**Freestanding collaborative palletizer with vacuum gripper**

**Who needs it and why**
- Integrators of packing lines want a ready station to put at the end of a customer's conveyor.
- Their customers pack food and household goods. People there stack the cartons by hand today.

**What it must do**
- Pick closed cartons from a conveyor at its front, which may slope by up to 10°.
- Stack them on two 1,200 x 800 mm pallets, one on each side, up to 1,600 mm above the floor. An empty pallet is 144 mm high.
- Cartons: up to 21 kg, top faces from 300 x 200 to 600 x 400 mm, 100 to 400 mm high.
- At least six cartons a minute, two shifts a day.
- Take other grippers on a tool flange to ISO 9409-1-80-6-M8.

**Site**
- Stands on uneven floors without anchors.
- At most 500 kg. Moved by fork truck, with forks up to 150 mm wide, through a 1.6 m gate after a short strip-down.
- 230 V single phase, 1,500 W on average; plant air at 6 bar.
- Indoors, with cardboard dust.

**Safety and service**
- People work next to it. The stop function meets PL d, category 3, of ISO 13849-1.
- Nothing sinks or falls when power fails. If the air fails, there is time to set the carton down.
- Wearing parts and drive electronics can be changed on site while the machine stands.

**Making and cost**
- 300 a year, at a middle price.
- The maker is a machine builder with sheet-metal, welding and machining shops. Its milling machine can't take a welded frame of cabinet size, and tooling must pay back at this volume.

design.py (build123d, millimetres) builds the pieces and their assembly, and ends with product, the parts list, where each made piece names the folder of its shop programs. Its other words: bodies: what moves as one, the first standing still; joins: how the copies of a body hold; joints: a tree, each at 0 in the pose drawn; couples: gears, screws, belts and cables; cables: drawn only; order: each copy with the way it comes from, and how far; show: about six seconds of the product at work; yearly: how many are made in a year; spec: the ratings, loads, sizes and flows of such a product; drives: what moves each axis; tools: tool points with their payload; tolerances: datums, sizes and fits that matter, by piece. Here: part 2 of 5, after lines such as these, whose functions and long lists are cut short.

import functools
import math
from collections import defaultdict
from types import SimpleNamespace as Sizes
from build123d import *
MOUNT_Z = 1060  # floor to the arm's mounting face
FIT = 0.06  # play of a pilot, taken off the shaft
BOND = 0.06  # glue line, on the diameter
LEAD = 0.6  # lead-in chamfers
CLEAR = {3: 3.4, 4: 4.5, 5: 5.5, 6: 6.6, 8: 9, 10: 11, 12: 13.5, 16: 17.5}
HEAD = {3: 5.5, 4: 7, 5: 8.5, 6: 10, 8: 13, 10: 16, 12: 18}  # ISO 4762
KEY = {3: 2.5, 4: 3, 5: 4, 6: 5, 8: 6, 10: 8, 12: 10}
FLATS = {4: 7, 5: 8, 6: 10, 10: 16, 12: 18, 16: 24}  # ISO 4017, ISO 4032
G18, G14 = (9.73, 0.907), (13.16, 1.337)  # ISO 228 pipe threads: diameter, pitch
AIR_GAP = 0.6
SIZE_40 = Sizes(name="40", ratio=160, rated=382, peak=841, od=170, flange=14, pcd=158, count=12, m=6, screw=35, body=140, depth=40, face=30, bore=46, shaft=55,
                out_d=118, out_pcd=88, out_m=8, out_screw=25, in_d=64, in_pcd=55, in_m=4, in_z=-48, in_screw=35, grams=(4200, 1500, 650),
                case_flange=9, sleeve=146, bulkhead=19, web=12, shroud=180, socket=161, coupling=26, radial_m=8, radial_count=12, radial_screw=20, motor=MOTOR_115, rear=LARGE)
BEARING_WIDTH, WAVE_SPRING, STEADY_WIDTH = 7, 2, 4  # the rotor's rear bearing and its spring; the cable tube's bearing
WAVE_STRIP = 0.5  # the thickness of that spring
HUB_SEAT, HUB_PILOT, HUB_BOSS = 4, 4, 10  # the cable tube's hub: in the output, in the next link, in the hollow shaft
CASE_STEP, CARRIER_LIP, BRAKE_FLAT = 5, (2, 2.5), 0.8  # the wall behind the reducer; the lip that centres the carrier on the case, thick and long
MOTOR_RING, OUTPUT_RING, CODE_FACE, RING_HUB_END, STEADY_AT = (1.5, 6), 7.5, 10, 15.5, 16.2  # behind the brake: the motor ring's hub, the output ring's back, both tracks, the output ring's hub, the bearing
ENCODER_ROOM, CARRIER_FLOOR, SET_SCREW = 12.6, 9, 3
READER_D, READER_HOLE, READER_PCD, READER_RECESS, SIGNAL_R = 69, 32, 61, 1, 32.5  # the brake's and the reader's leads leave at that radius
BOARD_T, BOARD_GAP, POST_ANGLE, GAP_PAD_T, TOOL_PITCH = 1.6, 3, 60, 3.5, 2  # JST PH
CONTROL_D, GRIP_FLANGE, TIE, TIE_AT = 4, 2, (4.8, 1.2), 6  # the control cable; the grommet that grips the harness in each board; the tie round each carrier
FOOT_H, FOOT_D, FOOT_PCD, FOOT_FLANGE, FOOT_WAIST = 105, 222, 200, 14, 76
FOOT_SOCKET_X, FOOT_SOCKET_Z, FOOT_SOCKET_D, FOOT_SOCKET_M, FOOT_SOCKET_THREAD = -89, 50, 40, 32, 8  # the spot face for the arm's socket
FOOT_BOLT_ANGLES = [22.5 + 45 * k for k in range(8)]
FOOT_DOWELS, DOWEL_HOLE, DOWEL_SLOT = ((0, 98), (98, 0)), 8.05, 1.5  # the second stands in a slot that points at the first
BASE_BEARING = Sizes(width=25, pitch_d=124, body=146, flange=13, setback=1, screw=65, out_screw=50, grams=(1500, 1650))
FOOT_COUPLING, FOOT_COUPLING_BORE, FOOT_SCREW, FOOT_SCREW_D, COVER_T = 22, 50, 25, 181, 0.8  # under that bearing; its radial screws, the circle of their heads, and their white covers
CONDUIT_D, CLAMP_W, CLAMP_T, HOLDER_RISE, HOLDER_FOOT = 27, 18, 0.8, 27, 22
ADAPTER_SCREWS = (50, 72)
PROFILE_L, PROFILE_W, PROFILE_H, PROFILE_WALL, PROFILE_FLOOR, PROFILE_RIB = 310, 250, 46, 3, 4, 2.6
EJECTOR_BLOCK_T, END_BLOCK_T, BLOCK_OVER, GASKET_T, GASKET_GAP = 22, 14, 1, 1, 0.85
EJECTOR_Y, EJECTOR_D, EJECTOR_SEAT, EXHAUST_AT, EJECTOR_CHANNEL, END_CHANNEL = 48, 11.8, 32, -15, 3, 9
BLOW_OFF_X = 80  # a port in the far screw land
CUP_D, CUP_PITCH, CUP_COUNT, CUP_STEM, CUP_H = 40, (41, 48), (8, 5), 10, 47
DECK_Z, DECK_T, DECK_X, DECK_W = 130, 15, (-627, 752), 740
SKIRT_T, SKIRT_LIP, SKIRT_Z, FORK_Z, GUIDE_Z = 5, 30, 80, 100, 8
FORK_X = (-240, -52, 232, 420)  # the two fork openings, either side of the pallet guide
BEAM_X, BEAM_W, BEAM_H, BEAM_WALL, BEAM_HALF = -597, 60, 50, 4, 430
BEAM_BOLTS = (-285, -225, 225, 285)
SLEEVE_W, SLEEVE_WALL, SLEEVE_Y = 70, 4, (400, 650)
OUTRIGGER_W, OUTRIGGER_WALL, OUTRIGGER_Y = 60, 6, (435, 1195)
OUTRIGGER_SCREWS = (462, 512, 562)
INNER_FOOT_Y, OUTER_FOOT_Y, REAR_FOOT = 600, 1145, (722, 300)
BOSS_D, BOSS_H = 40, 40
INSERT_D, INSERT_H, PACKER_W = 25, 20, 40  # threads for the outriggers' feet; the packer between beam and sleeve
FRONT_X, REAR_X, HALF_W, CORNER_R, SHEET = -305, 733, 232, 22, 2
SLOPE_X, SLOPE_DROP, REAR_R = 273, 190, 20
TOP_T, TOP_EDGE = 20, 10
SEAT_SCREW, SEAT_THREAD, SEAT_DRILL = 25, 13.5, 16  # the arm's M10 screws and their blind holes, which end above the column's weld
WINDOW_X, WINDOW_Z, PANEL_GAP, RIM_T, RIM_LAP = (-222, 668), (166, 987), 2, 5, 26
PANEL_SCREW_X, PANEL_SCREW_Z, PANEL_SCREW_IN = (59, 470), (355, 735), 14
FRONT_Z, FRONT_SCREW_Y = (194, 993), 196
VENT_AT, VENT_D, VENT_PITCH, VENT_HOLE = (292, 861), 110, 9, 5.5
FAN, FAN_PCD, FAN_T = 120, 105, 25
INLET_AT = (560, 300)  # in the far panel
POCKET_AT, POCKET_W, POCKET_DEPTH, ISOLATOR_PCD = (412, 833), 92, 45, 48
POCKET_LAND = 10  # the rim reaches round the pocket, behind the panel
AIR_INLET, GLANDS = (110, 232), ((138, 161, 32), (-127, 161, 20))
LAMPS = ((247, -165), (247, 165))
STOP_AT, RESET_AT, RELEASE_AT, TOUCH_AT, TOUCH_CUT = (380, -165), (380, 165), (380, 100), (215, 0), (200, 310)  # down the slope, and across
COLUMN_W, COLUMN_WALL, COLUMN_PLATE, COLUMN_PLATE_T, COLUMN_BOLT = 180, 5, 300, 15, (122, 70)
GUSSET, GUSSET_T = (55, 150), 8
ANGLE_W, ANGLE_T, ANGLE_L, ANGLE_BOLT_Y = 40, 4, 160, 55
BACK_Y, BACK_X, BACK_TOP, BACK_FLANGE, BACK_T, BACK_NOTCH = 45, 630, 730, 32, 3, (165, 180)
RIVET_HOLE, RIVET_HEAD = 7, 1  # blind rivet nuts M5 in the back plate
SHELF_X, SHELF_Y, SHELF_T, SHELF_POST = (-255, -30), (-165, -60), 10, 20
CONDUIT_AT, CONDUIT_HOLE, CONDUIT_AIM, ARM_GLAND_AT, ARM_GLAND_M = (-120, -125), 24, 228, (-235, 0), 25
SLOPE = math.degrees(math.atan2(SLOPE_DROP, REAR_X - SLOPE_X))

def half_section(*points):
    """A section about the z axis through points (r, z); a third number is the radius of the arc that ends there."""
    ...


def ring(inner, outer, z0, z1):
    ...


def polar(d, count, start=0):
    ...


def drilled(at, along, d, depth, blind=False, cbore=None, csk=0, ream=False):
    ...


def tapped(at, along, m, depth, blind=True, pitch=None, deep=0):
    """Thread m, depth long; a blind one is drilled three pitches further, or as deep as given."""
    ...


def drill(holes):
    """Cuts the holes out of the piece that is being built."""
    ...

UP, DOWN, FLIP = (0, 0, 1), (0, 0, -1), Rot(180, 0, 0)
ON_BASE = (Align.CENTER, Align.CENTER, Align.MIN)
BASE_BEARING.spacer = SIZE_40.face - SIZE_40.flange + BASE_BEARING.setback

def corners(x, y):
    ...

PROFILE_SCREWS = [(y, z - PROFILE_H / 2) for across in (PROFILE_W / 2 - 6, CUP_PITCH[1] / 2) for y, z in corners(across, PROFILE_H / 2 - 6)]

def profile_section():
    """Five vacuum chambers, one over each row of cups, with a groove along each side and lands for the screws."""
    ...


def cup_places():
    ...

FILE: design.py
def profile_holes():
    return ([tapped((x, y, -PROFILE_H), UP, G18[0], PROFILE_FLOOR, blind=False, pitch=G18[1]) for x, y in cup_places()]
            + [tapped((x, y, 0), DOWN, 6, 10) for x, y in corners(*ADAPTER_SCREWS)]
            + [tapped((BLOW_OFF_X, ADAPTER_SCREWS[1], 0), DOWN, 5, 6, deep=PROFILE_H / 2)]  # through the land, into the chambers on both sides of the rib
            + [tapped((end * PROFILE_L / 2, y, z), (-end, 0, 0), 5, 15) for end in (1, -1) for y, z in PROFILE_SCREWS])


def make_gripper_profile():
    with BuildPart() as profile:
        extrude(Plane.YZ * profile_section(), PROFILE_L / 2, both=True)
        drill(profile_holes())
    return profile.part


BLOCK_W, BLOCK_H, MANIFOLD = PROFILE_W + 2 * BLOCK_OVER, PROFILE_H + 2 * BLOCK_OVER, (PROFILE_W - 28, 20)


def block_screw_holes(thick):
    return [drilled((y, z + PROFILE_H / 2, thick), DOWN, CLEAR[5], thick, cbore=(9.5, 6)) for y, z in PROFILE_SCREWS]


def end_block(thick, channel, holes):
    """Lies on z = 0 against the profile's end, with y up; the channel in that face joins the five chambers."""
    with BuildPart() as block:
        with BuildSketch():
            RectangleRounded(BLOCK_W, BLOCK_H, 3)
        extrude(amount=thick)
        with BuildSketch():
            RectangleRounded(*MANIFOLD, 6)
        extrude(amount=channel, mode=Mode.SUBTRACT)
        for hole in holes:
            drill([hole])
    return block.part


def ejector_block_holes():
    mid, holes = EJECTOR_BLOCK_T / 2 + 1, block_screw_holes(EJECTOR_BLOCK_T)
    for x in (-EJECTOR_Y, EJECTOR_Y):
        top = (x, BLOCK_H / 2, mid)
        holes += [tapped(top, (0, -1, 0), G14[0], 9, pitch=G14[1], deep=EJECTOR_SEAT), drilled(top, (0, -1, 0), 10, 41, blind=True),
                  drilled((x, 2, 0), UP, 6, mid - 2), tapped((x, EXHAUST_AT, EJECTOR_BLOCK_T), DOWN, G14[0], 7, pitch=G14[1])]  # air, ejector, exhaust; suction; silencer
    return holes + [tapped((0, 0, EJECTOR_BLOCK_T), DOWN, 5, 8), drilled((0, 0, EJECTOR_BLOCK_T), DOWN, 3, EJECTOR_BLOCK_T)]  # to the vacuum switch


def make_ejector_block():
    return end_block(EJECTOR_BLOCK_T, EJECTOR_CHANNEL, ejector_block_holes())


def make_end_block():
    return end_block(END_BLOCK_T, END_CHANNEL, block_screw_holes(END_BLOCK_T))


def gasket_outline():
    with BuildSketch() as outline:
        RectangleRounded(PROFILE_W, PROFILE_H, 1)
        RectangleRounded(*MANIFOLD, 6, mode=Mode.SUBTRACT)
        with Locations(*[(y, z + PROFILE_H / 2) for y, z in PROFILE_SCREWS]):
            Circle(CLEAR[5] / 2, mode=Mode.SUBTRACT)
    return outline.sketch


def make_gripper_gasket():
    with BuildPart() as gasket:
        extrude(gasket_outline(), GASKET_T)
    return gasket.part


# ================================================================ Base

def plate(outline, thick, holes=()):
    """A flat piece on z = 0."""
    with BuildPart() as flat:
        extrude(outline, thick, dir=UP)
        if holes:
            drill(holes)
    return flat.part


def through(points, m, thick):
    return [tapped((x, y, thick), DOWN, m, thick, blind=False) for x, y in points]


def box_tube(w, h, wall, length, holes=()):
    """A hollow section along z from 0."""
    with BuildPart() as tube:
        with BuildSketch():
            RectangleRounded(w, h, 2 * wall)
            RectangleRounded(w - 2 * wall, h - 2 * wall, wall, mode=Mode.SUBTRACT)
        extrude(amount=length)
        if holes:
            drill(holes)
    return tube.part


def bent(thick, radius, leg, angle=90):
    """Section of a bend and its leg: it starts at the origin along +x, on a sheet from y = 0 to thick, and turns towards +y."""
    with BuildSketch() as section:
        with BuildLine():
            middle = JernArc((0, thick / 2), (1, 0), radius + thick / 2, angle)
            if leg:
                Line(middle @ 1, middle @ 1 + (middle % 1) * leg)
        trace(line_width=thick)
    return section.sketch


def flange(start, end, thick, radius, leg):
    """Adds a flange to the flat piece that is being built, along its edge from start to end; the sheet lies to the left of that line."""
    way = Vector(*end) - Vector(*start)
    section = Plane(start, x_dir=way.normalized().cross(Vector(UP)), z_dir=-way) * bent(thick, radius, leg)
    extrude(section, way.length, dir=way.normalized())


COLUMN_BOLTS = corners(*COLUMN_BOLT) + corners(*COLUMN_BOLT[::-1])
ANGLE_X = (FRONT_X + SHEET + RIM_T, REAR_X - SHEET)  # the heels of the two floor angles
ANGLE_BOLTS = [(x, y) for x in (ANGLE_X[0] + 24, ANGLE_X[1] - 24) for y in (-ANGLE_BOLT_Y, ANGLE_BOLT_Y)]
BACK_FOOT_SCREWS = [(x, BACK_Y + 21) for x in (200, 400, 600)]
BACK_SIDE_SCREWS = (260, 470, 680)


def deck_outline():
    with BuildSketch() as outline:
        with Locations((sum(DECK_X) / 2, 0)):
            RectangleRounded(DECK_X[1] - DECK_X[0], DECK_W, 3)
        with Locations(*[(BEAM_X, y) for y in BEAM_BOLTS]):
            Circle(6, mode=Mode.SUBTRACT)
        with Locations(*[(REAR_FOOT[0], k * REAR_FOOT[1]) for k in (1, -1)]):  # for the stems of the rear feet
            Circle(9, mode=Mode.SUBTRACT)
    return outline.sketch


def deck_holes():
    return through(COLUMN_BOLTS, 12, DECK_T) + through(ANGLE_BOLTS, 10, DECK_T) + through(BACK_FOOT_SCREWS, 6, DECK_T)


def make_deck_plate():
    return plate(deck_outline(), DECK_T, deck_holes())


SKIRT_MID = (FORK_X[1] + FORK_X[2]) / 2
SKIRT_HALF = SKIRT_MID - BEAM_X - BEAM_W / 2


def skirt_tabs():
    """The two rails and the pallet guide between them: from, to, and how far below the deck each lip begins."""
    under, inner, outer = DECK_Z - DECK_T - 2 * SKIRT_T, FORK_X[2] - SKIRT_MID, FORK_X[3] - SKIRT_MID
    return [(-SKIRT_HALF, -outer, under - SKIRT_Z), (-inner, inner, under - GUIDE_Z), (outer, SKIRT_HALF, under - SKIRT_Z)]


def skirt_outline(lip=0.0):
    with BuildSketch() as outline:
        Rectangle(2 * SKIRT_HALF, DECK_Z - DECK_T - FORK_Z, align=(Align.CENTER, Align.MIN))
        for x0, x1, deep in skirt_tabs():
            with Locations((x0, 0)):
                Rectangle(x1 - x0, deep + lip, align=(Align.MIN, Align.MIN))
    return outline.sketch


def make_deck_skirt():
    with BuildPart() as skirt:
        extrude(skirt_outline(), SKIRT_T)
        for x0, x1, deep in skirt_tabs():
            flange((x1, deep), (x0, deep), SKIRT_T, SKIRT_T, SKIRT_LIP - 2 * SKIRT_T)
    return skirt.part


def make_rear_rail():
    with BuildPart() as rail:
        Box(SKIRT_T, DECK_Z - DECK_T - SKIRT_Z, DECK_W, align=ON_BASE)
    return rail.part


def foot_boss_holes():
    return [tapped((0, 0, BOSS_H), DOWN, 16, BOSS_H, blind=False)]


def make_foot_boss():
    with BuildPart() as boss:
        Cylinder(BOSS_D / 2, BOSS_H, align=ON_BASE)
        drill(foot_boss_holes())
    return boss.part


def foot_insert_holes():
    return [tapped((0, 0, INSERT_H), DOWN, 16, INSERT_H, blind=False)]


def make_foot_insert():
    with BuildPart() as insert:
        Cylinder(INSERT_D / 2, INSERT_H, align=ON_BASE)
        drill(foot_insert_holes())
    return insert.part


PACKER = (PACKER_W, SLEEVE_W - 2 * SLEEVE_WALL - BEAM_H, BEAM_HALF - SLEEVE_Y[0])


def make_beam_packer():
    with BuildPart() as packer:
        Box(*PACKER, align=ON_BASE)
    return packer.part


def beam_holes():
    return ([drilled((0, BEAM_H / 2, BEAM_HALF + y), (0, -1, 0), 12, BEAM_WALL) for y in BEAM_BOLTS]
            + [drilled((0, -BEAM_H / 2, BEAM_HALF + y), (0, 1, 0), CLEAR[16], BEAM_WALL) for y in (0, *BEAM_BOLTS)])  # the middle foot, and a crush tube round each bolt


def make_cross_beam():
    return box_tube(BEAM_W, BEAM_H, BEAM_WALL, 2 * BEAM_HALF, beam_holes())


def sleeve_holes():
    return ([drilled((SLEEVE_W / 2, 0, y - SLEEVE_Y[0]), (-1, 0, 0), CLEAR[6], SLEEVE_W) for y in OUTRIGGER_SCREWS]
            + [drilled((0, -SLEEVE_W / 2, INNER_FOOT_Y - SLEEVE_Y[0]), (0, 1, 0), 19, SLEEVE_WALL)])


def make_outrigger_sleeve():
    return box_tube(SLEEVE_W, SLEEVE_W, SLEEVE_WALL, SLEEVE_Y[1] - SLEEVE_Y[0], sleeve_holes())


def outrigger_holes():
    half, lift = OUTRIGGER_W / 2, (SLEEVE_W - OUTRIGGER_W) / 2 - SLEEVE_WALL
    return ([tapped((side * half, lift, y - OUTRIGGER_Y[0]), (-side, 0, 0), 6, OUTRIGGER_WALL, blind=False) for side in (1, -1) for y in OUTRIGGER_SCREWS]
            + [drilled((0, -half, y - OUTRIGGER_Y[0]), (0, 1, 0), INSERT_D, OUTRIGGER_WALL, csk=INSERT_D + 6) for y in (INNER_FOOT_Y, OUTER_FOOT_Y)])  # the weld fills the chamfer, and is dressed flush


def make_outrigger():
    return box_tube(OUTRIGGER_W, OUTRIGGER_W, OUTRIGGER_WALL, OUTRIGGER_Y[1] - OUTRIGGER_Y[0], outrigger_holes())


# ================================================================ Cabinet. Side sheets lie with x along the cabinet and y up; front sheets with x across it

EAVES = MOUNT_Z - TOP_T
FRONT_HALF = HALF_W - CORNER_R
COLUMN_Z = DECK_Z + COLUMN_PLATE_T
FILTER_Z, CHECK_Z, VALVE_Z, BLOW_Z, AIR_SCREWS = 470, 545, 640, 800, (-20, 20)  # on the column's front
RECEIVER_Z, RECEIVER_D, RECEIVER_L, RECEIVER_SCREWS = 670, 125, 560, (72, 190)  # on its far side


def column_holes():
    half = COLUMN_W / 2
    return ([tapped((half, BACK_Y + 21, z - COLUMN_Z), (-1, 0, 0), 5, COLUMN_WALL, blind=False) for z in BACK_SIDE_SCREWS]
            + [tapped((-half, y, z - COLUMN_Z), (1, 0, 0), 5, COLUMN_WALL, blind=False) for y in AIR_SCREWS for z in (FILTER_Z, CHECK_Z, VALVE_Z, BLOW_Z)]
            + [tapped((x, half, RECEIVER_Z + z - COLUMN_Z), (0, -1, 0), 5, COLUMN_WALL, blind=False) for x, z in corners(*RECEIVER_SCREWS)]
            + [drilled((0, half, 60 + GUSSET[1]), (0, -1, 0), 8, COLUMN_WALL)])


def make_column():
    return box_tube(COLUMN_W, COLUMN_W, COLUMN_WALL, EAVES - COLUMN_Z, column_holes())


def column_plate_outline():
    with BuildSketch() as outline:
        RectangleRounded(COLUMN_PLATE, COLUMN_PLATE, 15)
        Circle(60, mode=Mode.SUBTRACT)
        with Locations(*COLUMN_BOLTS):
            Circle(7, mode=Mode.SUBTRACT)
    return outline.sketch


def make_column_plate():
    return plate(column_plate_outline(), COLUMN_PLATE_T)


def gusset_outline():
    w, h = GUSSET
    with BuildSketch() as outline:
        Polygon((10, 0), (w, 0), (w, 12), (12, h), (0, h), (0, 10), align=None)
    return outline.sketch


def make_gusset():
    return plate(gusset_outline(), GUSSET_T)


SHELF_POSTS = [(-240, -150), (-240, -78), (-160, -78), (-48, -150)]


def top_plate_outline():
    with BuildSketch() as outline:
        with Locations((FRONT_X, 0)):
            Rectangle(SLOPE_X - FRONT_X, 2 * HALF_W, align=(Align.MIN, Align.CENTER))
        fillet(outline.vertices().group_by(Axis.X)[0], CORNER_R)
        with Locations(CONDUIT_AT):
            Circle(CONDUIT_HOLE / 2, mode=Mode.SUBTRACT)
    return outline.sketch


def top_plate_holes():
    return (through(SHELF_POSTS, 6, TOP_T)
            + [tapped((x, y, TOP_T), DOWN, 20, TOP_T, blind=False, pitch=1.5) for x, y in LAMPS]
            + [tapped((*ARM_GLAND_AT, TOP_T), DOWN, ARM_GLAND_M, TOP_T, blind=False, pitch=1.5)])


def arm_seat_holes():
    """They lie over the column's seam, so they are drilled, tapped and reamed after welding."""
    return ([tapped((x, y, TOP_T), DOWN, 10, SEAT_THREAD, deep=SEAT_DRILL) for x, y in polar(FOOT_PCD, 8, FOOT_BOLT_ANGLES[0])]
            + [drilled((x, y, TOP_T), DOWN, 8, 10, blind=True, ream=True) for x, y in FOOT_DOWELS])


def make_top_plate():
    with BuildPart() as top:
        extrude(top_plate_outline(), TOP_T)
        fillet(top.faces().sort_by(Axis.Z)[-1].outer_wire().edges().filter_by(lambda e: e.center().X < SLOPE_X - 1), TOP_EDGE)
        drill(top_plate_holes() + arm_seat_holes())
    return top.part


def window(grow=0.0):
    """The opening in a side frame, grown all round."""
    (x0, x1), (z0, z1), half = WINDOW_X, WINDOW_Z, math.tan(math.radians(SLOPE / 2))
    knee = SLOPE_X + 3 + grow * half
    with BuildSketch() as outline:
        Polygon((x0 - grow, z0 - grow), (x1 + grow, z0 - grow), (x1 + grow, z1 + grow - (x1 + grow - knee) * math.tan(math.radians(SLOPE))), (knee, z1 + grow), (x0 - grow, z1 + grow), align=None)
        fillet(outline.vertices(), 3)
    return outline.sketch


def panel_screws():
    (x0, x1), (z0, z1), inset = WINDOW_X, WINDOW_Z, PANEL_SCREW_IN
    on_slope = z1 - inset - 3 - round((PANEL_SCREW_X[1] - SLOPE_X) * math.tan(math.radians(SLOPE)))
    return ([(x, z) for x in (x0 + inset, x1 - inset) for z in PANEL_SCREW_Z] + [(x, z0 + inset) for x in PANEL_SCREW_X]
            + [(PANEL_SCREW_X[0], z1 - inset - 2), (PANEL_SCREW_X[1], on_slope)])


def side_frame_outline(corner=0.0):
    x0 = FRONT_X + CORNER_R - corner
    with BuildSketch() as outline:
        Polygon((x0, DECK_Z), (REAR_X, DECK_Z), (REAR_X, MOUNT_Z - SLOPE_DROP), (SLOPE_X, MOUNT_Z), (SLOPE_X, EAVES), (x0, EAVES), align=None)
        fillet(outline.vertices().group_by(Axis.X)[-1].sort_by(Axis.Y)[-1], REAR_R + SHEET)
        add(window(), mode=Mode.SUBTRACT)
    return outline.sketch


def make_far_side_frame():
    with BuildPart() as frame:
        extrude(side_frame_outline(), SHEET, dir=UP)
        flange((FRONT_X + CORNER_R, EAVES), (FRONT_X + CORNER_R, DECK_Z), SHEET, CORNER_R - SHEET, 0)
    return frame.part


def make_near_side_frame():
    with BuildPart() as frame:
        add(make_far_side_frame())
        mirror(about=Plane.XY, mode=Mode.REPLACE)
    return frame.part


def side_rim_outline(pocket=None):
    """On the near side a tongue of the rim carries the main switch's pocket, so that the panel comes off without it."""
    opening = POCKET_W + 2 * SHEET + 0.2
    with BuildSketch() as outline:
        add(window(-RIM_LAP))
        if pocket:
            with Locations((pocket[0], pocket[1] + POCKET_W / 2)):
                RectangleRounded(opening + 2 * POCKET_LAND, opening + 2 * POCKET_LAND + POCKET_W, 10, mode=Mode.SUBTRACT)
    with BuildSketch() as rim:
        add(window(18))
        add(outline.sketch, mode=Mode.SUBTRACT)
        if pocket:
            with Locations(pocket):
                RectangleRounded(opening, opening, 3, mode=Mode.SUBTRACT)
    return rim.sketch


def side_rim_holes():
    return through(panel_screws(), 5, RIM_T)


def make_side_rim():
    return plate(side_rim_outline(), RIM_T, side_rim_holes())


def make_switch_rim():
    return plate(side_rim_outline(POCKET_AT), RIM_T, side_rim_holes())


def vent_holes(centre):
    """A field of holes on a square pitch, between round and square in outline."""
    reach = range(-6, 7)
    spots = [(i * VENT_PITCH, j * VENT_PITCH) for i in reach for j in reach]
    return [(centre[0] + x, centre[1] + y) for x, y in spots if abs(x) ** 3 + abs(y) ** 3 <= (VENT_D / 2 + 1) ** 3]


def fan_studs(centre):
    return [(centre[0] + x, centre[1] + y) for x, y in corners(FAN_PCD / 2, FAN_PCD / 2)]


def side_panel_outline(vent, pocket=None):
    with BuildSketch() as outline:
        add(window(-PANEL_GAP))
        with Locations(*panel_screws()):
            Circle(3.25, mode=Mode.SUBTRACT)
        with Locations(*vent_holes(vent)):
            Circle(VENT_HOLE / 2, mode=Mode.SUBTRACT)
        if pocket:
            with Locations(pocket):
                RectangleRounded(POCKET_W, POCKET_W, 6, mode=Mode.SUBTRACT)
    return outline.sketch


def stud_holes(centre):
    return [drilled((x, y, SHEET), DOWN, 4, SHEET) for x, y in fan_studs(centre)]


def make_near_side_panel():
    return plate(side_panel_outline(VENT_AT, POCKET_AT), SHEET, stud_holes(VENT_AT))


def make_far_side_panel():
    return plate(side_panel_outline(INLET_AT), SHEET, stud_holes(INLET_AT))


POCKET_FLAT = POCKET_W / 2 - SHEET  # half the flat of the pocket's floor


def pocket_outline(leg=0.0):
    with BuildSketch() as outline:
        Rectangle(2 * POCKET_FLAT, 2 * POCKET_FLAT)
        if leg:
            Rectangle(2 * (POCKET_FLAT + leg), 2 * POCKET_FLAT)
            Rectangle(2 * POCKET_FLAT, 2 * (POCKET_FLAT + leg))
        Circle(6, mode=Mode.SUBTRACT)
        with GridLocations(ISOLATOR_PCD, ISOLATOR_PCD, 2, 2):
            Circle(CLEAR[4] / 2, mode=Mode.SUBTRACT)
    return outline.sketch


def make_switch_pocket():
    with BuildPart() as pocket:
        extrude(pocket_outline(), SHEET)
        edge = corners(POCKET_FLAT, POCKET_FLAT)
        for start, end in zip(edge, edge[1:] + edge[:1]):
            flange(start, end, SHEET, SHEET, POCKET_DEPTH - 2 * SHEET)
    return pocket.part


def front_screws():
    return [(y, z) for y in (-FRONT_SCREW_Y, FRONT_SCREW_Y) for z in (FRONT_Z[0] + 15, sum(FRONT_Z) / 2, FRONT_Z[1] - 15)]


def front_sheet(half, z0, z1, holes=(), opening=None):
    with BuildSketch() as outline:
        with Locations((0, (z0 + z1) / 2)):
            Rectangle(2 * half, z1 - z0)
        for y, z, d in holes:
            with Locations((y, z)):
                Circle(d / 2, mode=Mode.SUBTRACT)
        if opening:
            with Locations((0, sum(FRONT_Z) / 2)):
                RectangleRounded(*opening, 5, mode=Mode.SUBTRACT)
    return outline.sketch


GLAND_HOLES = [(y, z, m + 0.5) for y, z, m in GLANDS]


def front_rim_outline(): return front_sheet(FRONT_HALF, DECK_Z, EAVES, GLAND_HOLES, (2 * (FRONT_HALF - RIM_LAP), FRONT_Z[1] - FRONT_Z[0] - 2 * 18))
def front_header_outline(): return front_sheet(FRONT_HALF, FRONT_Z[1] + PANEL_GAP, EAVES)
def front_sill_outline(): return front_sheet(FRONT_HALF, DECK_Z, FRONT_Z[0] - PANEL_GAP, GLAND_HOLES)
def front_panel_outline(): return front_sheet(FRONT_HALF - PANEL_GAP, *FRONT_Z, [(*AIR_INLET, 20.5)] + [(y, z, 5.5) for y, z in front_screws()])
def front_rim_holes(): return through(front_screws(), 4, RIM_T)
def make_front_rim(): return plate(front_rim_outline(), RIM_T, front_rim_holes())
def make_front_header(): return plate(front_header_outline(), SHEET)
def make_front_sill(): return plate(front_sill_outline(), SHEET)
def make_front_panel(): return plate(front_panel_outline(), SHEET)


REAR_SETBACK = (REAR_R + SHEET) * math.tan(math.radians(45 - SLOPE / 2))
DESK_LENGTH = math.hypot(REAR_X - SLOPE_X, SLOPE_DROP) - REAR_SETBACK
REAR_LEG = MOUNT_Z - SLOPE_DROP - DECK_Z - REAR_SETBACK
TOUCH_SCREWS = [(TOUCH_AT[0] + x, y) for x, y in corners(TOUCH_CUT[0] / 2 + 10, TOUCH_CUT[1] / 2 - 20)]

def rear_shell_outline(leg=0.0):
    """The sloping desk, from its upper edge down, as seen from inside."""
    with BuildSketch() as outline:
        with Locations((1, 0)):
            Rectangle(DESK_LENGTH - 1 + leg, 2 * (HALF_W - SHEET), align=(Align.MIN, Align.CENTER))
        with Locations(TOUCH_AT):
            RectangleRounded(*TOUCH_CUT, 3, mode=Mode.SUBTRACT)
        with Locations(*[(x, -y) for x, y in (STOP_AT, RESET_AT, RELEASE_AT)]):
            Circle(22.4 / 2, mode=Mode.SUBTRACT)
        with Locations(*TOUCH_SCREWS):
            Circle(CLEAR[4] / 2, mode=Mode.SUBTRACT)
    return outline.sketch


def make_rear_shell():
    with BuildPart() as shell:
        extrude(rear_shell_outline(), SHEET)
        extrude(Plane.XZ * Pos(DESK_LENGTH, 0) * bent(SHEET, REAR_R, REAR_LEG, 90 - SLOPE), HALF_W - SHEET, both=True)
    return shell.part


def floor_angle_holes():
    return [drilled((24, ANGLE_T, ANGLE_L / 2 + y), (0, -1, 0), 12, ANGLE_T) for y in (-ANGLE_BOLT_Y, ANGLE_BOLT_Y)]


def make_floor_angle():
    with BuildPart() as angle:
        with BuildSketch():
            Rectangle(ANGLE_W, ANGLE_T, align=(Align.MIN, Align.MIN))
            Rectangle(ANGLE_T, ANGLE_W, align=(Align.MIN, Align.MIN))
        extrude(amount=ANGLE_L)
        drill(floor_angle_holes())
    return angle.part


# Units on the back plate: centre, size and half the screw pitch
CONTROLLER = Sizes(at=(250, 630), size=(220, 160, 70), screws=(120, 60))
SUPPLY = Sizes(at=(290, 275), size=(280, 170, 65), screws=(150, 65))
BUFFER = Sizes(at=(505, 590), size=(150, 90, 95), screws=(85, 32))
SHUNT = Sizes(at=(505, 688), size=(150, 70, 45), screws=(85, 22))
UPPER_RAIL = Sizes(name="Mounting rail", z=455, x=(125, 615), screws=(140, 370, 600))
LOWER_RAIL = Sizes(name="Short mounting rail", z=275, x=(470, 615), screws=(485, 600))
BACK_BEND = 2 * BACK_T


def unit_screws(unit):
    return [(unit.at[0] + x, unit.at[1] + y) for x, y in corners(*unit.screws)]


RIVET_NUTS = [p for unit in (CONTROLLER, SUPPLY, BUFFER, SHUNT) for p in unit_screws(unit)] + [(x, rail.z) for rail in (UPPER_RAIL, LOWER_RAIL) for x in rail.screws]


def back_plate_outline(leg=0.0):
    """As seen from its far side, to which both flanges are bent; y points down."""
    x0, z0, (x1, z1) = COLUMN_W / 2 + BACK_BEND - leg, DECK_Z + BACK_BEND - leg, BACK_NOTCH
    with BuildSketch() as outline:
        Polygon((x0, -BACK_TOP), (BACK_X, -BACK_TOP), (BACK_X, -z0), (x1, -z0), (x1, -z1), (x0, -z1), align=None)
    return outline.sketch


def back_plate_holes():
    return ([drilled((x, -z, 0), UP, RIVET_HOLE, BACK_T) for x, z in RIVET_NUTS] + [drilled((x, -DECK_Z, y - BACK_Y), (0, -1, 0), 8, BACK_T) for x, y in BACK_FOOT_SCREWS]
            + [drilled((COLUMN_W / 2, -z, 21), (1, 0, 0), CLEAR[6], BACK_T) for z in BACK_SIDE_SCREWS])


def make_back_plate():
    x0, z0 = COLUMN_W / 2 + BACK_BEND, DECK_Z + BACK_BEND
    with BuildPart() as back:
        extrude(back_plate_outline(), BACK_T)
        flange((BACK_X, -z0), (BACK_NOTCH[0], -z0), BACK_T, BACK_T, BACK_FLANGE - BACK_BEND)
        flange((x0, -BACK_NOTCH[1]), (x0, -BACK_TOP), BACK_T, BACK_T, BACK_FLANGE - BACK_BEND)
        drill(back_plate_holes())
    return back.part


def shelf_outline():
    with BuildSketch() as outline:
        with Locations((sum(SHELF_X) / 2, sum(SHELF_Y) / 2)):
            Rectangle(SHELF_X[1] - SHELF_X[0], SHELF_Y[1] - SHELF_Y[0])
        Circle(FOOT_D / 2 + 4, mode=Mode.SUBTRACT)
        fillet(outline.vertices(), 5)
    return outline.sketch


def shelf_holes():
    return ([drilled((x, y, SHELF_T), DOWN, CLEAR[6], SHELF_T, csk=13.6) for x, y in SHELF_POSTS]
            + [tapped((*CONDUIT_AT, SHELF_T), DOWN, 25, SHELF_T, blind=False, pitch=1.5)])


def make_conduit_shelf():
    return plate(shelf_outline(), SHELF_T, shelf_holes())


# ================================================================ Bought parts

def hexagon(flats, z0, z1, mode=Mode.ADD):
    """Adds or cuts a hexagon on the z axis of the piece that is being built."""
    with BuildSketch(Plane.XY.offset(z0)) as section:
        RegularPolygon(flats / 2, 6, major_radius=False)
    extrude(section.sketch, z1 - z0, mode=mode)


def round_part(*points, flats=None):
    """A part of revolution, with a hexagon (flats, from, to) if it has one."""
    with BuildPart() as part:
        if flats:
            hexagon(*flats)
            if points[0][0]:
                Cylinder(points[0][0], 400, mode=Mode.SUBTRACT)
        revolve(half_section(*points), Axis.Z)
    return part.part


def make_socket_screw(m, length):  # ISO 4762
    with BuildPart() as screw:
        revolve(half_section((0, -length), (0.4 * m, -length), (m / 2, 0.1 * m - length), (m / 2, 0), (HEAD[m] / 2, 0), (HEAD[m] / 2, 0.9 * m), (0.45 * HEAD[m], m), (0, m)), Axis.Z)
        hexagon(KEY[m], 0.45 * m, m, Mode.SUBTRACT)
    return screw.part


def make_countersunk_screw(m, length):  # ISO 10642
    with BuildPart() as screw:
        revolve(half_section((0, -length), (0.4 * m, -length), (m / 2, 0.1 * m - length), (m / 2, -0.62 * m), (1.12 * m, 0), (0, 0)), Axis.Z)
        hexagon(KEY[m] - 1, -0.44 * m, 0, Mode.SUBTRACT)
    return screw.part


def make_button_screw(m, length):  # ISO 7380
    r = (0.95 if m < 6 else 0.875) * m
    with BuildPart() as screw:
        revolve(half_section((0, -length), (0.4 * m, -length), (m / 2, 0.1 * m - length), (m / 2, 0), (r, 0), (r, 0.08 * m), (0.4 * m, 0.55 * m, -1.1 * m), (0, 0.55 * m)), Axis.Z)
        hexagon(0.62 * m, 0.22 * m, 0.55 * m, Mode.SUBTRACT)
    return screw.part


def make_set_screw(m, length):  # ISO 4026
    with BuildPart() as screw:
        revolve(half_section((0, -length), (m / 3, -length), (m / 2, m / 6 - length), (m / 2, 0), (0, 0)), Axis.Z)
        hexagon(m / 2, -0.4 * m, 0, Mode.SUBTRACT)
    return screw.part


def make_hexagon_bolt(m, length):  # ISO 4017
    return round_part((0, -length), (m / 2 - 0.6, -length), (m / 2, 0.6 - length), (m / 2, 1), (0, 1), flats=(FLATS[m], 0, {10: 6.4, 12: 7.5}[m]))


def make_nut(m, high, flats=None):
    with BuildPart() as nut:
        hexagon(flats or FLATS[m], 0, high)
        Hole(m / 2)
    return nut.part


def make_sleeve(inner, outer, length):
    return round_part((inner / 2, 0), (outer / 2, 0), (outer / 2, length), (inner / 2, length))


def make_pin(d, length):
    return round_part((0, 0), (0.4 * d, 0), (d / 2, 0.1 * d), (d / 2, length - 0.1 * d), (0.4 * d, length), (0, length))


def make_standoff(length):
    with BuildPart() as standoff:
        hexagon(7, 0, length)
        Cylinder(2, STANDOFF_STUD, align=(Align.CENTER, Align.CENTER, Align.MAX))
        with Locations((0, 0, length)):
            Hole(2, 10)
    return standoff.part


STANDOFF_STUD = 10


def make_reducer_housing(s):
    """Circular spline, case and the outer ring of the crossed roller bearing, with the lip seals."""
    with BuildPart() as case:
        revolve(half_section((s.shaft / 2 + 0.5, -s.depth), (s.body / 2 - 0.8, -s.depth), (s.body / 2 - 0.02, 0.8 - s.depth), (s.body / 2 - 0.02, 0), (s.od / 2, 0), (s.od / 2, s.flange), (s.body / 2, s.flange),
                             (s.body / 2, s.face - 1.8), (s.body / 2 - 0.8, s.face - 1), (s.out_d / 2 + 0.45, s.face - 1), (s.out_d / 2 + 0.45, 2), (s.shaft / 2 + 0.5, 2)), Axis.Z)
        with PolarLocations(s.pcd / 2, s.count):
            Cylinder(CLEAR[s.m] / 2, s.flange, align=ON_BASE, mode=Mode.SUBTRACT)
    return case.part


def make_reducer_output(s):
    with BuildPart() as output:
        revolve(half_section((s.shaft / 2 + 0.5, 2.3), (s.out_d / 2, 2.3), (s.out_d / 2, s.face - 0.5), (s.out_d / 2 - 0.5, s.face), (s.hub / 2, s.face), (s.hub / 2, s.face - HUB_SEAT),
                             (s.shaft / 2 + 0.5, s.face - HUB_SEAT)), Axis.Z)
        with Locations((0, 0, s.face)):
            with PolarLocations(s.out_pcd / 2, 12, 15):
                Hole(s.out_m / 2, s.out_screw - s.web + 2)
    return output.part


def make_wave_generator(s):
    with BuildPart() as shaft:
        revolve(half_section((s.bore / 2, s.in_z), (s.in_d / 2 - 0.5, s.in_z), (s.in_d / 2 - 0.01, s.in_z + 0.5), (s.in_d / 2 - 0.01, -s.depth - 0.4), (s.shaft / 2, -s.depth - 0.4),
                             (s.shaft / 2, s.face - HUB_SEAT - 1), (s.bore / 2, s.face - HUB_SEAT - 1)), Axis.Z)
        with Locations((0, 0, s.in_z)):
            with PolarLocations(s.in_pcd / 2, 6, 30):
                Hole(s.in_m / 2, s.in_screw - s.in_z + s.rotor_z + 1)
    return shaft.part


def make_stator(m):
    with BuildPart() as stack:
        revolve(ring(m.gap_d, m.od - BOND, 0, m.stack), Axis.Z)
        with PolarLocations(m.gap_d / 2, m.slots):
            Box(2.4, 1.2, m.stack, align=ON_BASE, mode=Mode.SUBTRACT)  # slot mouths
    return stack.part


def make_windings(m):
    outer, inner, edge = m.od / 2 - m.rim, m.gap_d / 2 + 1.3, 0.3 * m.winding
    with BuildPart() as windings:
        for z, way in ((0, -1), (m.stack, 1)):
            top = z + way * m.winding
            revolve(half_section((inner, z), (outer, z), (outer, top - way * edge), (outer - edge, top), (inner + edge, top), (inner, top - way * edge)), Axis.Z)
    return windings.part


def make_rotor(m):
    outer = m.gap_d / 2 - AIR_GAP
    with BuildPart() as rotor:
        revolve(ring(m.bore, 2 * outer, -2, m.stack + 2), Axis.Z)
        with Locations((0, 0, -2)):
            with PolarLocations(outer, m.poles):
                Box(6, 0.6, m.stack + 4, align=ON_BASE, mode=Mode.SUBTRACT)  # between the magnets
    return rotor.part


def make_bearing_ring(bore, od, width, outer):
    """The balls are drawn as a rib on the inner ring, which runs in the outer ring's track"""
    land, seat, play, rib = bore / 2 + 0.16 * (od - bore), (od if outer else bore) / 2, 0.05 * outer, width / 2 - 1
    track = [(land + 0.3 * outer, 0), (land + 0.3 * outer, rib - play), (land + 0.9 + play, rib - play)]
    return round_part((seat, 0), *track, *[(r, width - z) for r, z in reversed(track)], (seat, width))


def make_base_bearing_ring(outer):
    """From the face on the reducer's output. The rollers are drawn as a rib on the inner ring, which runs in the outer ring's track"""
    s, b = SIZE_40, BASE_BEARING
    land, mid, rib, edge = b.pitch_d / 2 + (0.5 if outer else -0.5), b.width / 2, 6 + 0.1 * outer, b.setback * outer
    track = [(land, edge), (land, mid - rib + 0.5 * outer), (b.pitch_d / 2 + rib, mid), (land, mid + rib - 0.5 * outer), (land, b.width - edge)]
    seat = ([(b.body / 2, b.width - edge), (b.body / 2, edge + b.flange), (s.od / 2, edge + b.flange), (s.od / 2, edge)] if outer
            else [(s.hub / 2 + LEAD, b.width), (s.hub / 2, b.width - LEAD), (s.hub / 2, LEAD), (s.hub / 2 + LEAD, 0)])
    with BuildPart() as race:
        revolve(half_section(*track, *seat), Axis.Z)
        with Locations(*(polar(s.pcd, s.count) if outer else polar(s.out_pcd, 12, 15))):
            Cylinder(CLEAR[s.m if outer else s.out_m] / 2, edge + b.flange if outer else b.width, align=ON_BASE, mode=Mode.SUBTRACT)
    return race.part


def make_screw_cover(m):
    """It lies on a countersunk head, with its peg in the socket."""
    with BuildPart() as cover:
        revolve(half_section((0, 0), (1.1 * m, 0), (1.1 * m, COVER_T / 2), (m, COVER_T), (0, COVER_T)), Axis.Z)
        hexagon(KEY[m] - 1 + 0.04, -0.35 * m, 0)
    return cover.part


def make_wave_spring(k):
    """3 high when free; drawn 0.2 higher than the room that it has"""
    rise = (WAVE_SPRING + 0.2 - WAVE_STRIP) / 2
    edges = [Edge.make_spline([Vector(x, y, rise * (1 + math.cos(k.waves * math.atan2(y, x))) - 0.1) for x, y in polar(k.bearing - inset, 8 * k.waves)], periodic=True) for inset in (0.4, 5)]
    with BuildPart() as spring:
        add(Solid.extrude(Face.make_surface_from_curves(*edges), (0, 0, WAVE_STRIP)))
    return spring.part


def make_lock_nut(m, high):  # ISO 7040
    return round_part((m / 2, high), (0.75 * m, high), (0.75 * m, high + 1.5), (0.64 * m, high + 3), (m / 2, high + 3), flats=(FLATS[m], 0, high))


def make_earth_lug():
    """A ring for M6, with its crimp barrel along +x."""
    with BuildPart() as lug:
        Cylinder(6, LUG_T, align=ON_BASE)
        Box(12, 5, LUG_T, align=(Align.MIN, Align.CENTER, Align.MIN))
        with Locations(Pos(9, 0, 2.6) * Rot(0, 90, 0)):
            Cylinder(2.8, 10, align=ON_BASE)
        Hole(3.2)
    return lug.part


LUG_T, LOCK_WASHER = 0.8, (6.4, 11, 2.1)  # DIN 6798


def make_stud(m, length):
    return round_part((0, 0), (m / 2, 0), (m / 2, length - 0.5), (0.4 * m, length), (0, length))


def make_weld_stud():  # ISO 13918 PT, M6 x 12
    return round_part((0, 0), (3.75, 0), (3.75, 1), (2.7, 1), (2.7, 2), (3, 2), (3, 11.4), (2.4, 12), (0, 12))


def make_rivet_nut():
    """M5, swollen into its hole; the collar that folds behind the sheet is left out"""
    r = RIVET_HOLE / 2
    return round_part((2.8, RIVET_HEAD), (5, RIVET_HEAD), (5, 0), (r, 0), (r, -11.6), (r - 0.4, -12), (2.5, -12), (2.5, -6.5), (2.8, -6.5))


def make_hub_grommet(k):
    r, top = k.tube / 2 - k.tube_wall - BOND / 2, HUB_PILOT + 1.5
    return round_part((r - 0.8, -8), (r, -8), (r, HUB_PILOT), (r + 4, HUB_PILOT), (r + 4, top), (r + 0.7, top), (r - 0.8, HUB_PILOT, -1.5))


def make_conduit_grommet():
    r = CONDUIT_HOLE / 2 - 0.2
    return round_part((9, -TOP_T), (r, -TOP_T), (r, 0), (15, 0), (15, SHELF_POST), (9, SHELF_POST))


def brake_discs(k):
    return k.brake_pcd / 2 - k.brake_m - 1, [(2.5 + 5 * n, 5.5 + 5 * n) for n in range(k.discs)]  # radius, and where each lies


def make_brake(k):
    """Friction flange, the plate between two discs, armature and coil body, from the mounting face; the screws pass through all."""
    r, discs = brake_discs(k)
    hub, armature = k.brake_seat / 2 + 3.5, discs[-1][1] + 2
    with BuildPart() as brake:
        revolve(half_section((hub, 0), (k.brake / 2, 0), (k.brake / 2, armature), (k.brake / 2 - 1, armature), (k.brake / 2 - 1, armature + 0.4), (k.brake / 2, armature + 0.4),
                             (k.brake / 2, k.brake_length), (hub, k.brake_length)), Axis.Z)
        for z0, z1 in discs:
            revolve(ring(0, 2 * r + 1, z0 - 0.1, z1 + 0.1), Axis.Z, mode=Mode.SUBTRACT)
        with Locations((0, 0, k.brake_length)):
            with PolarLocations(k.brake_pcd / 2, 3, 60):
                CounterBoreHole(CLEAR[k.brake_m] / 2, k.brake_m, k.brake_sink)
    return brake.part


def make_brake_disc(k):
    """The hub with its discs, which slide on it"""
    r, discs = brake_discs(k)
    bore = k.brake_seat / 2
    with BuildPart() as disc:
        revolve(ring(0, k.brake_seat + 6, 0.5, k.brake_length - 2), Axis.Z)
        for z0, z1 in discs:
            revolve(ring(0, 2 * r, z0, z1), Axis.Z)
        with BuildSketch():
            Circle(bore)
            with Locations((bore - BRAKE_FLAT + FIT / 2, 0)):
                Rectangle(5, 30, align=(Align.MIN, Align.CENTER), mode=Mode.SUBTRACT)
        extrude(amount=k.brake_length, mode=Mode.SUBTRACT)
    return disc.part


def code_ring(section, screw_z):
    with BuildPart() as code:
        revolve(half_section(*section), Axis.Z)
        with Locations(Pos(0, 0, screw_z) * Rot(0, 90, 0)):
            Cylinder(SET_SCREW / 2, 30, align=ON_BASE, mode=Mode.SUBTRACT)
    return code.part


MOTOR_RING_SCREW, OUTPUT_RING_SCREW = (MOTOR_RING[1] - MOTOR_RING[0]) / 2, RING_HUB_END - OUTPUT_RING - 2.5


def make_motor_code_ring(k):
    bore, hub, face = k.ring_seat / 2, MOTOR_RING[1] - MOTOR_RING[0], CODE_FACE - MOTOR_RING[0]
    return code_ring([(bore, 0), (27, 0), (27, face), (22, face), (22, hub), (bore, hub)], MOTOR_RING_SCREW)


def make_output_code_ring(k):
    bore, face, end = k.tube_seat / 2, CODE_FACE - OUTPUT_RING, RING_HUB_END - OUTPUT_RING
    return code_ring([(bore, 0), (20.5, 0), (20.5, face), (bore + SET_SCREW, face), (bore + SET_SCREW, end), (bore, end)], OUTPUT_RING_SCREW)


def make_encoder_reader():
    with BuildPart() as reader:
        revolve(ring(READER_HOLE, READER_D - FIT, 0, BOARD_T), Axis.Z)
        with Locations((0, 0, BOARD_T)):
            with Locations((0, 18.5), (0, 24.5)):
                Box(5, 4, 1, align=ON_BASE)  # one sensor under each ring
        with PolarLocations(READER_PCD / 2, 2, 30):
            Hole(CLEAR[3] / 2)
        with Locations((0, -SIGNAL_R - 1.5)):
            Hole(5)
    return reader.part


def make_gap_pad(k):
    with BuildPart() as pad:
        with BuildSketch():
            RectangleRounded(*k.gap_pad[1:], 2)
        extrude(amount=GAP_PAD_T)
    return pad.part


def tube_lanes(d):
    """Plus, minus and the control cable in a cable tube, as seen from the rear; d is the cores' diameter."""
    return [(d / 2 + 0.5, d / 2 + 0.5), (d / 2 + 0.5, -d / 2 - 0.5), (-CONTROL_D / 2 - 1.5, 0)]


def gap_lanes(k):
    """The same three, side by side along the carrier."""
    return [(k.core_d + CONTROL_D) / 2 * way for way in (1, -1, 0)]


def make_harness_grommet(k, d):
    """It sits in the board's hole and squeezes each cable; the slits from its rim are left out"""
    r, flange = k.board_hole / 2 + 0.2, k.board_hole / 2 + GRIP_FLANGE
    with BuildPart() as grommet:
        revolve(half_section((0, -2), (flange - 1, -2), (flange - 1, 0), (r, 0), (r, BOARD_T), (flange, BOARD_T), (flange, BOARD_T + 2), (r - 2, BOARD_T + 5), (0, BOARD_T + 5)), Axis.Z)
        for lane, hole in zip(tube_lanes(d), (d, d, CONTROL_D)):
            with Locations(lane):
                Hole(hole / 2)
    return grommet.part


def band_section(r, x, y, thick):
    """Round a radius r, and over what stands out to x, y wide each way."""
    touch = math.atan2(y, x) + math.acos(r / math.hypot(x, y))
    with BuildSketch() as inside:
        Circle(r)
        Polygon((r * math.cos(touch), -r * math.sin(touch)), (x, -y), (x, y), (r * math.cos(touch), r * math.sin(touch)), align=None)
    with BuildSketch() as section:
        offset(inside.sketch, thick)
        add(inside.sketch, mode=Mode.SUBTRACT)
    return section.sketch


def make_harness_tie(k):
    r = k.carrier / 2
    with BuildPart() as tie:
        extrude(band_section(r, 2 * k.gap - r - 1, gap_lanes(k)[0] + k.core_d / 2, TIE[1]), TIE[0] / 2, both=True)
        with Locations((-r - 0.5, 0, 0)):
            Box(5, 8, TIE[0] + 3, align=(Align.MAX, Align.CENTER, Align.CENTER))
    return tie.part


def make_hose_band(t):
    with BuildPart() as band:
        extrude(band_section(t.d / 2, t.d / 2 + 1.5, HOLDER_FOOT / 2, CLAMP_T), CLAMP_W / 2, both=True)
        with Locations(Rot(0, 0, t.worm_at) * Pos(t.d / 2 + 5, 0, 0) * Rot(90, 0, 0)):
            Box(9, CLAMP_W - 4, 22)
            Cylinder(4, 34)
    return band.part


HOLDER_SADDLE = 7  # from the arm to the face on which the clamp is set


def make_conduit_holder(t):
    """The saddle under the band."""
    with BuildPart() as saddle:
        with BuildSketch():
            with Locations((t.d / 2 + HOLDER_SADDLE, 0)):
                Rectangle(HOLDER_SADDLE + 3, HOLDER_FOOT, align=(Align.MAX, Align.CENTER))
            Circle(t.d / 2, mode=Mode.SUBTRACT)
        extrude(amount=CLAMP_W / 2 + 2.5, both=True)
        with Locations((t.d / 2 + 1.5, 0)):  # the slot for the band
            Box(CLAMP_T + 0.4, HOLDER_FOOT, CLAMP_W + 0.4, align=(Align.MIN, Align.CENTER, Align.CENTER), mode=Mode.SUBTRACT)
    return saddle.part


def make_conduit_clamp():
    """Round the conduit, with its hinge and its catch to the sides; a toothed face sets it on the saddle, at -x."""
    r, wide = CONDUIT_D / 2, CLAMP_W - 4
    with BuildPart() as clamp:
        with BuildSketch():
            Circle(r + 4.5)
            SlotOverall(CONDUIT_D + 22, 8, rotation=90)
            Rectangle(HOLDER_RISE - HOLDER_SADDLE, wide, align=(Align.MAX, Align.CENTER))
            Circle(r, mode=Mode.SUBTRACT)
        extrude(amount=wide / 2, both=True)
    return clamp.part


def make_gland(m, bore, thread=12):
    r = 0.62 * m + 1
    return round_part((bore / 2, -thread), (m / 2, -thread), (m / 2, 0), (r - 1, 0), (r - 1, 7), (r, 7), (r, 0.5 * m + 7), (bore / 2 + 2, 0.75 * m + 8, -0.45 * m), (bore / 2, 0.75 * m + 8), flats=(2 * r + 1, 0, 5))


ELBOW_RISE, ELBOW_REACH = 25, 24


def make_conduit_nipple():
    """M25; the elbow turns in it, held by a rib."""
    with BuildPart() as nipple:
        hexagon(32, 0, 6)
        revolve(ring(0, 25, -9, 0), Axis.Z)
        revolve(half_section((0, -9), (10, -9), (10, 0), (12.1, 0), (12.1, 1.4), (13.1, 1.4), (13.1, 3.6), (12.1, 3.6), (12.1, 6), (0, 6)), Axis.Z, mode=Mode.SUBTRACT)
    return nipple.part


def make_conduit_fitting():
    """A quarter bend on a spigot; the conduit plugs into its mouth at +x."""
    with BuildPart() as fitting:
        revolve(half_section((10, 0.1), (12, 0.1), (12, 1.5), (13, 1.5), (13, 3.5), (12, 3.5), (12, 6.1), (14, 6.1), (14, ELBOW_RISE - 16), (10, ELBOW_RISE - 16)), Axis.Z)
        with BuildSketch(Plane.XY.offset(ELBOW_RISE - 16)):
            Circle(14)
            Circle(10, mode=Mode.SUBTRACT)
        revolve(axis=Axis((16, 0, ELBOW_RISE - 16), (0, 1, 0)), revolution_arc=90)
        with Locations(Pos(16, 0, ELBOW_RISE) * Rot(0, 90, 0)):
            add(round_part((10, 0), (16, 0), (16, 16), (CONDUIT_D / 2 + 0.3, 16), (CONDUIT_D / 2 + 0.3, ELBOW_REACH - 20), (10, ELBOW_REACH - 20)))
    return fitting.part


def make_arm_socket():
    r, end = FOOT_SOCKET_M / 2, -FOOT_SOCKET_THREAD
    return round_part((0, end + 3), (12, end + 3), (12, end), (r, end), (r, 0), (r + 3, 0), (r + 3, 4), (14, 4), (14, 18), (0, 18))


def make_arm_plug():
    return round_part((14, 0), (16.5, 0), (16.5, 22), (14, 24), (14, 58), (10.5, 72), (0, 72), (0, 12), (14, 12))


def make_tool_socket():
    return round_part((0, -7), (4, -7), (4, 0), (6, 0), (6, 4), (5, 4), (5, 24), (3.5, 27), (0, 27))


def make_guide_button():
    return round_part((0, -7), (4, -7), (4, 0), (8, 0), (8, 2), (6, 3.5), (0, 3.5))


def make_vacuum_switch_base():
    with BuildPart() as base:
        with BuildSketch():
            RectangleRounded(52, 52, 10)
        extrude(amount=12)
        with PolarLocations(15, 2, 90):
            Hole(2, 11)
    return base.part


def make_vacuum_switch():
    return round_part((0, 12), (29, 12), (29, 30), (24, 38, -10), (23, 38), (22, 70), (16, 76, -6), (0, 76))


def make_cup_fitting():
    """G1/8, with the restrictor that limits the leak of an uncovered cup."""
    return round_part((0.45, 6), (G18[0] / 2 - 0.5, 6), (G18[0] / 2, 5.5), (G18[0] / 2, -CUP_STEM), (4, -CUP_STEM), (4, -CUP_STEM - 7), (2, -CUP_STEM - 7), (2, 3), (0.45, 3), flats=(17, -CUP_STEM, 0))


def make_cup():
    top, fold, wall = -CUP_STEM, (CUP_H - 5) / 2.6, 2.4
    outside = [(4 + wall, top), (4 + wall, top - 5)]
    for k in range(2):
        z = top - 5 - k * fold
        outside += [(CUP_D / 2 - 0.5, z - 0.4 * fold), (CUP_D / 2 - 0.5, z - 0.6 * fold), (13, z - fold)]
    outside += [(CUP_D / 2, top - CUP_H)]
    return round_part(*outside, *[(r - wall, z) for r, z in reversed(outside)])


def make_push_fitting(m, thread, tube):
    r = tube / 2 + 3
    return round_part((min(tube, m) / 2 - 1, -thread), (m / 2, -thread), (m / 2, 0), (r, 0), (r, 14), (r - 1, 14), (r - 1, 16), (r, 16), (r, 18), (tube / 2 + 0.1, 18), (tube / 2 + 0.1, 6),
                      (min(tube, m) / 2 - 1, 6), flats=(max(2 * r + 1, m + 4), 0, 6))


def make_ejector():
    """Nozzle, suction ports and diffuser, between two sealing lands; the air fitting keeps it in by its collar."""
    r = EJECTOR_D / 2
    with BuildPart() as ejector:
        revolve(half_section((3, 1.9), (r, 1.9), (r, -8), (r - 1.2, -8), (r - 1.2, -17), (r, -17), (r, -23), (2.6, -23), (1.6, -15), (3, -14), (3, -11), (0.9, -11), (0.9, -7)), Axis.Z)
        with Locations(Pos(0, 0, -12.5) * Rot(90, 0, 0)):
            Cylinder(1.4, 20, mode=Mode.SUBTRACT)
    return ejector.part


def make_ejector_flap():
    """The non-return valve: a rubber sleeve behind the suction ports, which opens inwards only."""
    return round_part((2.7, -11), (3, -11), (3, -14), (2.7, -14))


def make_silencer():
    return round_part((4.5, -5), (G14[0] / 2, -5), (G14[0] / 2, 0), (7.5, 0), (7.5, 8), (4.5, 8), flats=(16, 0, 3))


Y_LENGTH, Y_PITCH = 38, 15


def make_y_fitting():
    """One socket at z = 0, two at the other end."""
    with BuildPart() as fitting:
        Cylinder(7.5, Y_LENGTH / 2, align=ON_BASE)
        with BuildSketch(Plane.XY.offset(Y_LENGTH / 2 - 4)):
            SlotCenterToCenter(Y_PITCH, 15)
        extrude(amount=Y_LENGTH / 2 + 4)
        with BuildSketch(Plane.XY.offset(Y_LENGTH / 2 - 2)):
            SlotCenterToCenter(Y_PITCH, 8.2)
        extrude(amount=6, mode=Mode.SUBTRACT)
        Cylinder(4.1, Y_LENGTH / 2, align=ON_BASE, mode=Mode.SUBTRACT)
        with Locations((0, 0, Y_LENGTH)):
            with GridLocations(Y_PITCH, 0, 2, 1):
                Hole(4.1, Y_LENGTH / 2)
    return fitting.part


BUNDLE_D, BUNDLE_LANES = 14.4, {8: (-3, 0), 6: (4, 0), 4: (1, -5)}  # the three tubes that cross J6, and where each lies in their tie


def make_tube_tie():
    r = BUNDLE_D / 2
    with BuildPart() as tie:
        Cylinder(r + TIE[1], TIE[0])
        Hole(r)
        with Locations((r + 0.5, 0, 0)):
            Box(5, 8, TIE[0] + 3, align=(Align.MIN, Align.CENTER, Align.CENTER))
    return tie.part


def make_tube_plug():
    inner = OUTRIGGER_W - 2 * OUTRIGGER_WALL
    with BuildPart() as plug:
        with BuildSketch():
            RectangleRounded(OUTRIGGER_W, OUTRIGGER_W, 2 * OUTRIGGER_WALL)
        extrude(amount=5)
        with BuildSketch():
            RectangleRounded(inner, inner, OUTRIGGER_WALL)
            RectangleRounded(inner - 5, inner - 5, 3, mode=Mode.SUBTRACT)
        extrude(amount=-18)
    return plug.part


STEM_TOP, PAD_T = 102, 9


def make_foot_bell(d):
    return round_part((0, PAD_T), (d / 2, PAD_T), (d / 2, PAD_T + 4), (15, 27), (10, 27), (10, 34), (8, 34), (8, STEM_TOP), (0, STEM_TOP), flats=(22, 29, 37))


def make_foot_pad(d):
    return round_part((0, 0), (d / 2 - 1, 0), (d / 2, 1), (d / 2, PAD_T), (0, PAD_T))


def make_outer_foot_base():
    return round_part((0, 0), (38, 0), (38, 14), (16, 38, -34), (0, 38))


def make_outer_foot_stem():
    return round_part((0, 38), (10, 38), (10, 44), (8, 44), (8, STEM_TOP), (0, STEM_TOP), flats=(24, 40, 49))


def make_lamp_base():
    return round_part((4, -TOP_T - 4), (10, -TOP_T - 4), (10, 0), (22, 0), (22, 13), (4, 13))


def make_lamp_dome():
    return round_part((18, 13), (20, 13), (20, 16), (5, 35.4, -20), (5, 37.5), (0, 37.5), (0, 34), (18, 16, 18))


def make_stop_button():
    """Bezel and head as one piece, like the other buttons"""
    return round_part((0, -14), (11, -14), (11, 0), (15, 0), (15, 8), (9, 10), (9, 24), (17, 26), (17, 33), (0, 38, -40))


def make_push_button():
    return round_part((0, -14), (11, -14), (11, 0), (15, 0), (14, 8), (11, 8), (11, 7), (0, 7))


def make_contact_block():
    with BuildPart() as block:
        Box(40, 30, 45, align=ON_BASE)
        Hole(11, 13)
        with Locations((0, 0, 45)):
            with GridLocations(26, 16, 2, 2):
                Hole(3, 4)
    return block.part


def make_touch_panel():
    w, h = TOUCH_CUT
    with BuildPart() as panel:
        with BuildSketch():
            RectangleRounded(w + 36, h + 20, 6)
        extrude(amount=6)
        with BuildSketch():
            RectangleRounded(w - 2, h - 2, 4)
        extrude(amount=-38)
        with Locations((0, 0, 6)):
            Box(166, 294, 1.6, mode=Mode.SUBTRACT)
        with Locations(*[(x - TOUCH_AT[0], y) for x, y in TOUCH_SCREWS]):
            Hole(CLEAR[4] / 2)
    return panel.part


def make_isolator_body():
    with BuildPart() as body:
        Box(60, 60, 52, align=(Align.CENTER, Align.CENTER, Align.MAX))
        Hole(5, 20)
        with GridLocations(ISOLATOR_PCD, ISOLATOR_PCD, 2, 2):
            Hole(2, 11)
    return body.part


def make_isolator_spindle():
    with BuildPart() as spindle:
        Cylinder(4.97, 20, align=(Align.CENTER, Align.CENTER, Align.MAX))
        Box(6, 6, 18.5, align=ON_BASE)
    return spindle.part


def make_isolator_plate():
    with BuildPart() as front:
        with BuildSketch():
            RectangleRounded(64, 64, 6)
        extrude(amount=5)
        Hole(6)
        with GridLocations(ISOLATOR_PCD, ISOLATOR_PCD, 2, 2):
            Hole(CLEAR[4] / 2)
    return front.part


def make_isolator_knob():
    with BuildPart() as knob:
        Cylinder(24, 12, align=ON_BASE)
        with BuildSketch():
            SlotOverall(56, 13)
        extrude(amount=32)
        Box(5.95, 5.95, 11, align=ON_BASE, mode=Mode.SUBTRACT)
    return knob.part


def fan_frame(thick):
    with BuildSketch() as frame:
        RectangleRounded(FAN, FAN, 6)
        with GridLocations(FAN_PCD, FAN_PCD, 2, 2):
            Circle(CLEAR[4] / 2, mode=Mode.SUBTRACT)
    extrude(frame.sketch, thick)


def make_fan():
    """Frame and impeller as one piece"""
    with BuildPart() as fan:
        fan_frame(FAN_T)
        Hole(FAN / 2 - 2)
        Cylinder(22, FAN_T, align=ON_BASE)
        with Locations((0, 0, FAN_T - 1.5)):
            with PolarLocations(40, 4, 45):
                Box(40, 5, 3)
        with Locations((0, 0, 11)):
            with PolarLocations(38, 7):
                Box(36, 24, 1.2, rotation=(35, 0, 0))
    return fan.part


def make_air_filter():
    with BuildPart() as mat:
        fan_frame(FAN_T)
        with GridLocations(0, 12, 1, 8):
            Box(90, 8, 3 * FAN_T, mode=Mode.SUBTRACT)
    return mat.part


def make_cabinet_unit(unit):
    """A vented case with a mounting flange at each end and a row of terminals along its lower edge."""
    w, h, deep = unit.size
    with BuildPart() as case:
        Box(w, h, deep, align=ON_BASE)
        Box(2 * unit.screws[0] + 16, h, 2, align=ON_BASE)
        with Locations((0, h / 8, deep)):
            with GridLocations(12, 0, int(w / 12) - 2, 1):
                Box(5, h / 2, 6, mode=Mode.SUBTRACT)
        with Locations((0, 10 - h / 2, deep)):
            Box(0.7 * w, 12, 10, align=ON_BASE)
        with Locations(*corners(*unit.screws)):
            Hole(CLEAR[5] / 2)
    return case.part


def make_din_rail(size):  # EN 60715, 35 x 7.5
    half = [(13.5, 0), (13.5, 6.5), (17.5, 6.5), (17.5, 7.5), (12.5, 7.5), (12.5, 1)]
    with BuildPart() as rail:
        with BuildSketch(Plane.YZ):
            Polygon(*half, *[(-y, z) for y, z in reversed(half)], align=None)
        extrude(amount=(size.x[1] - size.x[0]) / 2, both=True)
        with Locations(*[(x - sum(size.x) / 2, 0) for x in size.screws]):
            Hole(CLEAR[5] / 2)
    return rail.part


def make_rail_unit(w, h, deep):
    """A module that clips on the rail, with a row of terminals on each shoulder."""
    half = [(17.5, 7.5), (17.5, 6.5), (17, 6.5), (17.8, 4), (h / 2, 4), (h / 2, deep - 16), (h / 2 - 18, deep - 16), (h / 2 - 18, deep)]
    with BuildPart() as unit:
        with BuildSketch(Plane.YZ):
            Polygon(*half, *[(-y, z) for y, z in reversed(half)], align=None)
        extrude(amount=w / 2, both=True)
        with Locations((0, 0, deep - 16)):
            with GridLocations(11, h - 18, int(w / 11), 2):
                Hole(3, 4)
    return unit.part
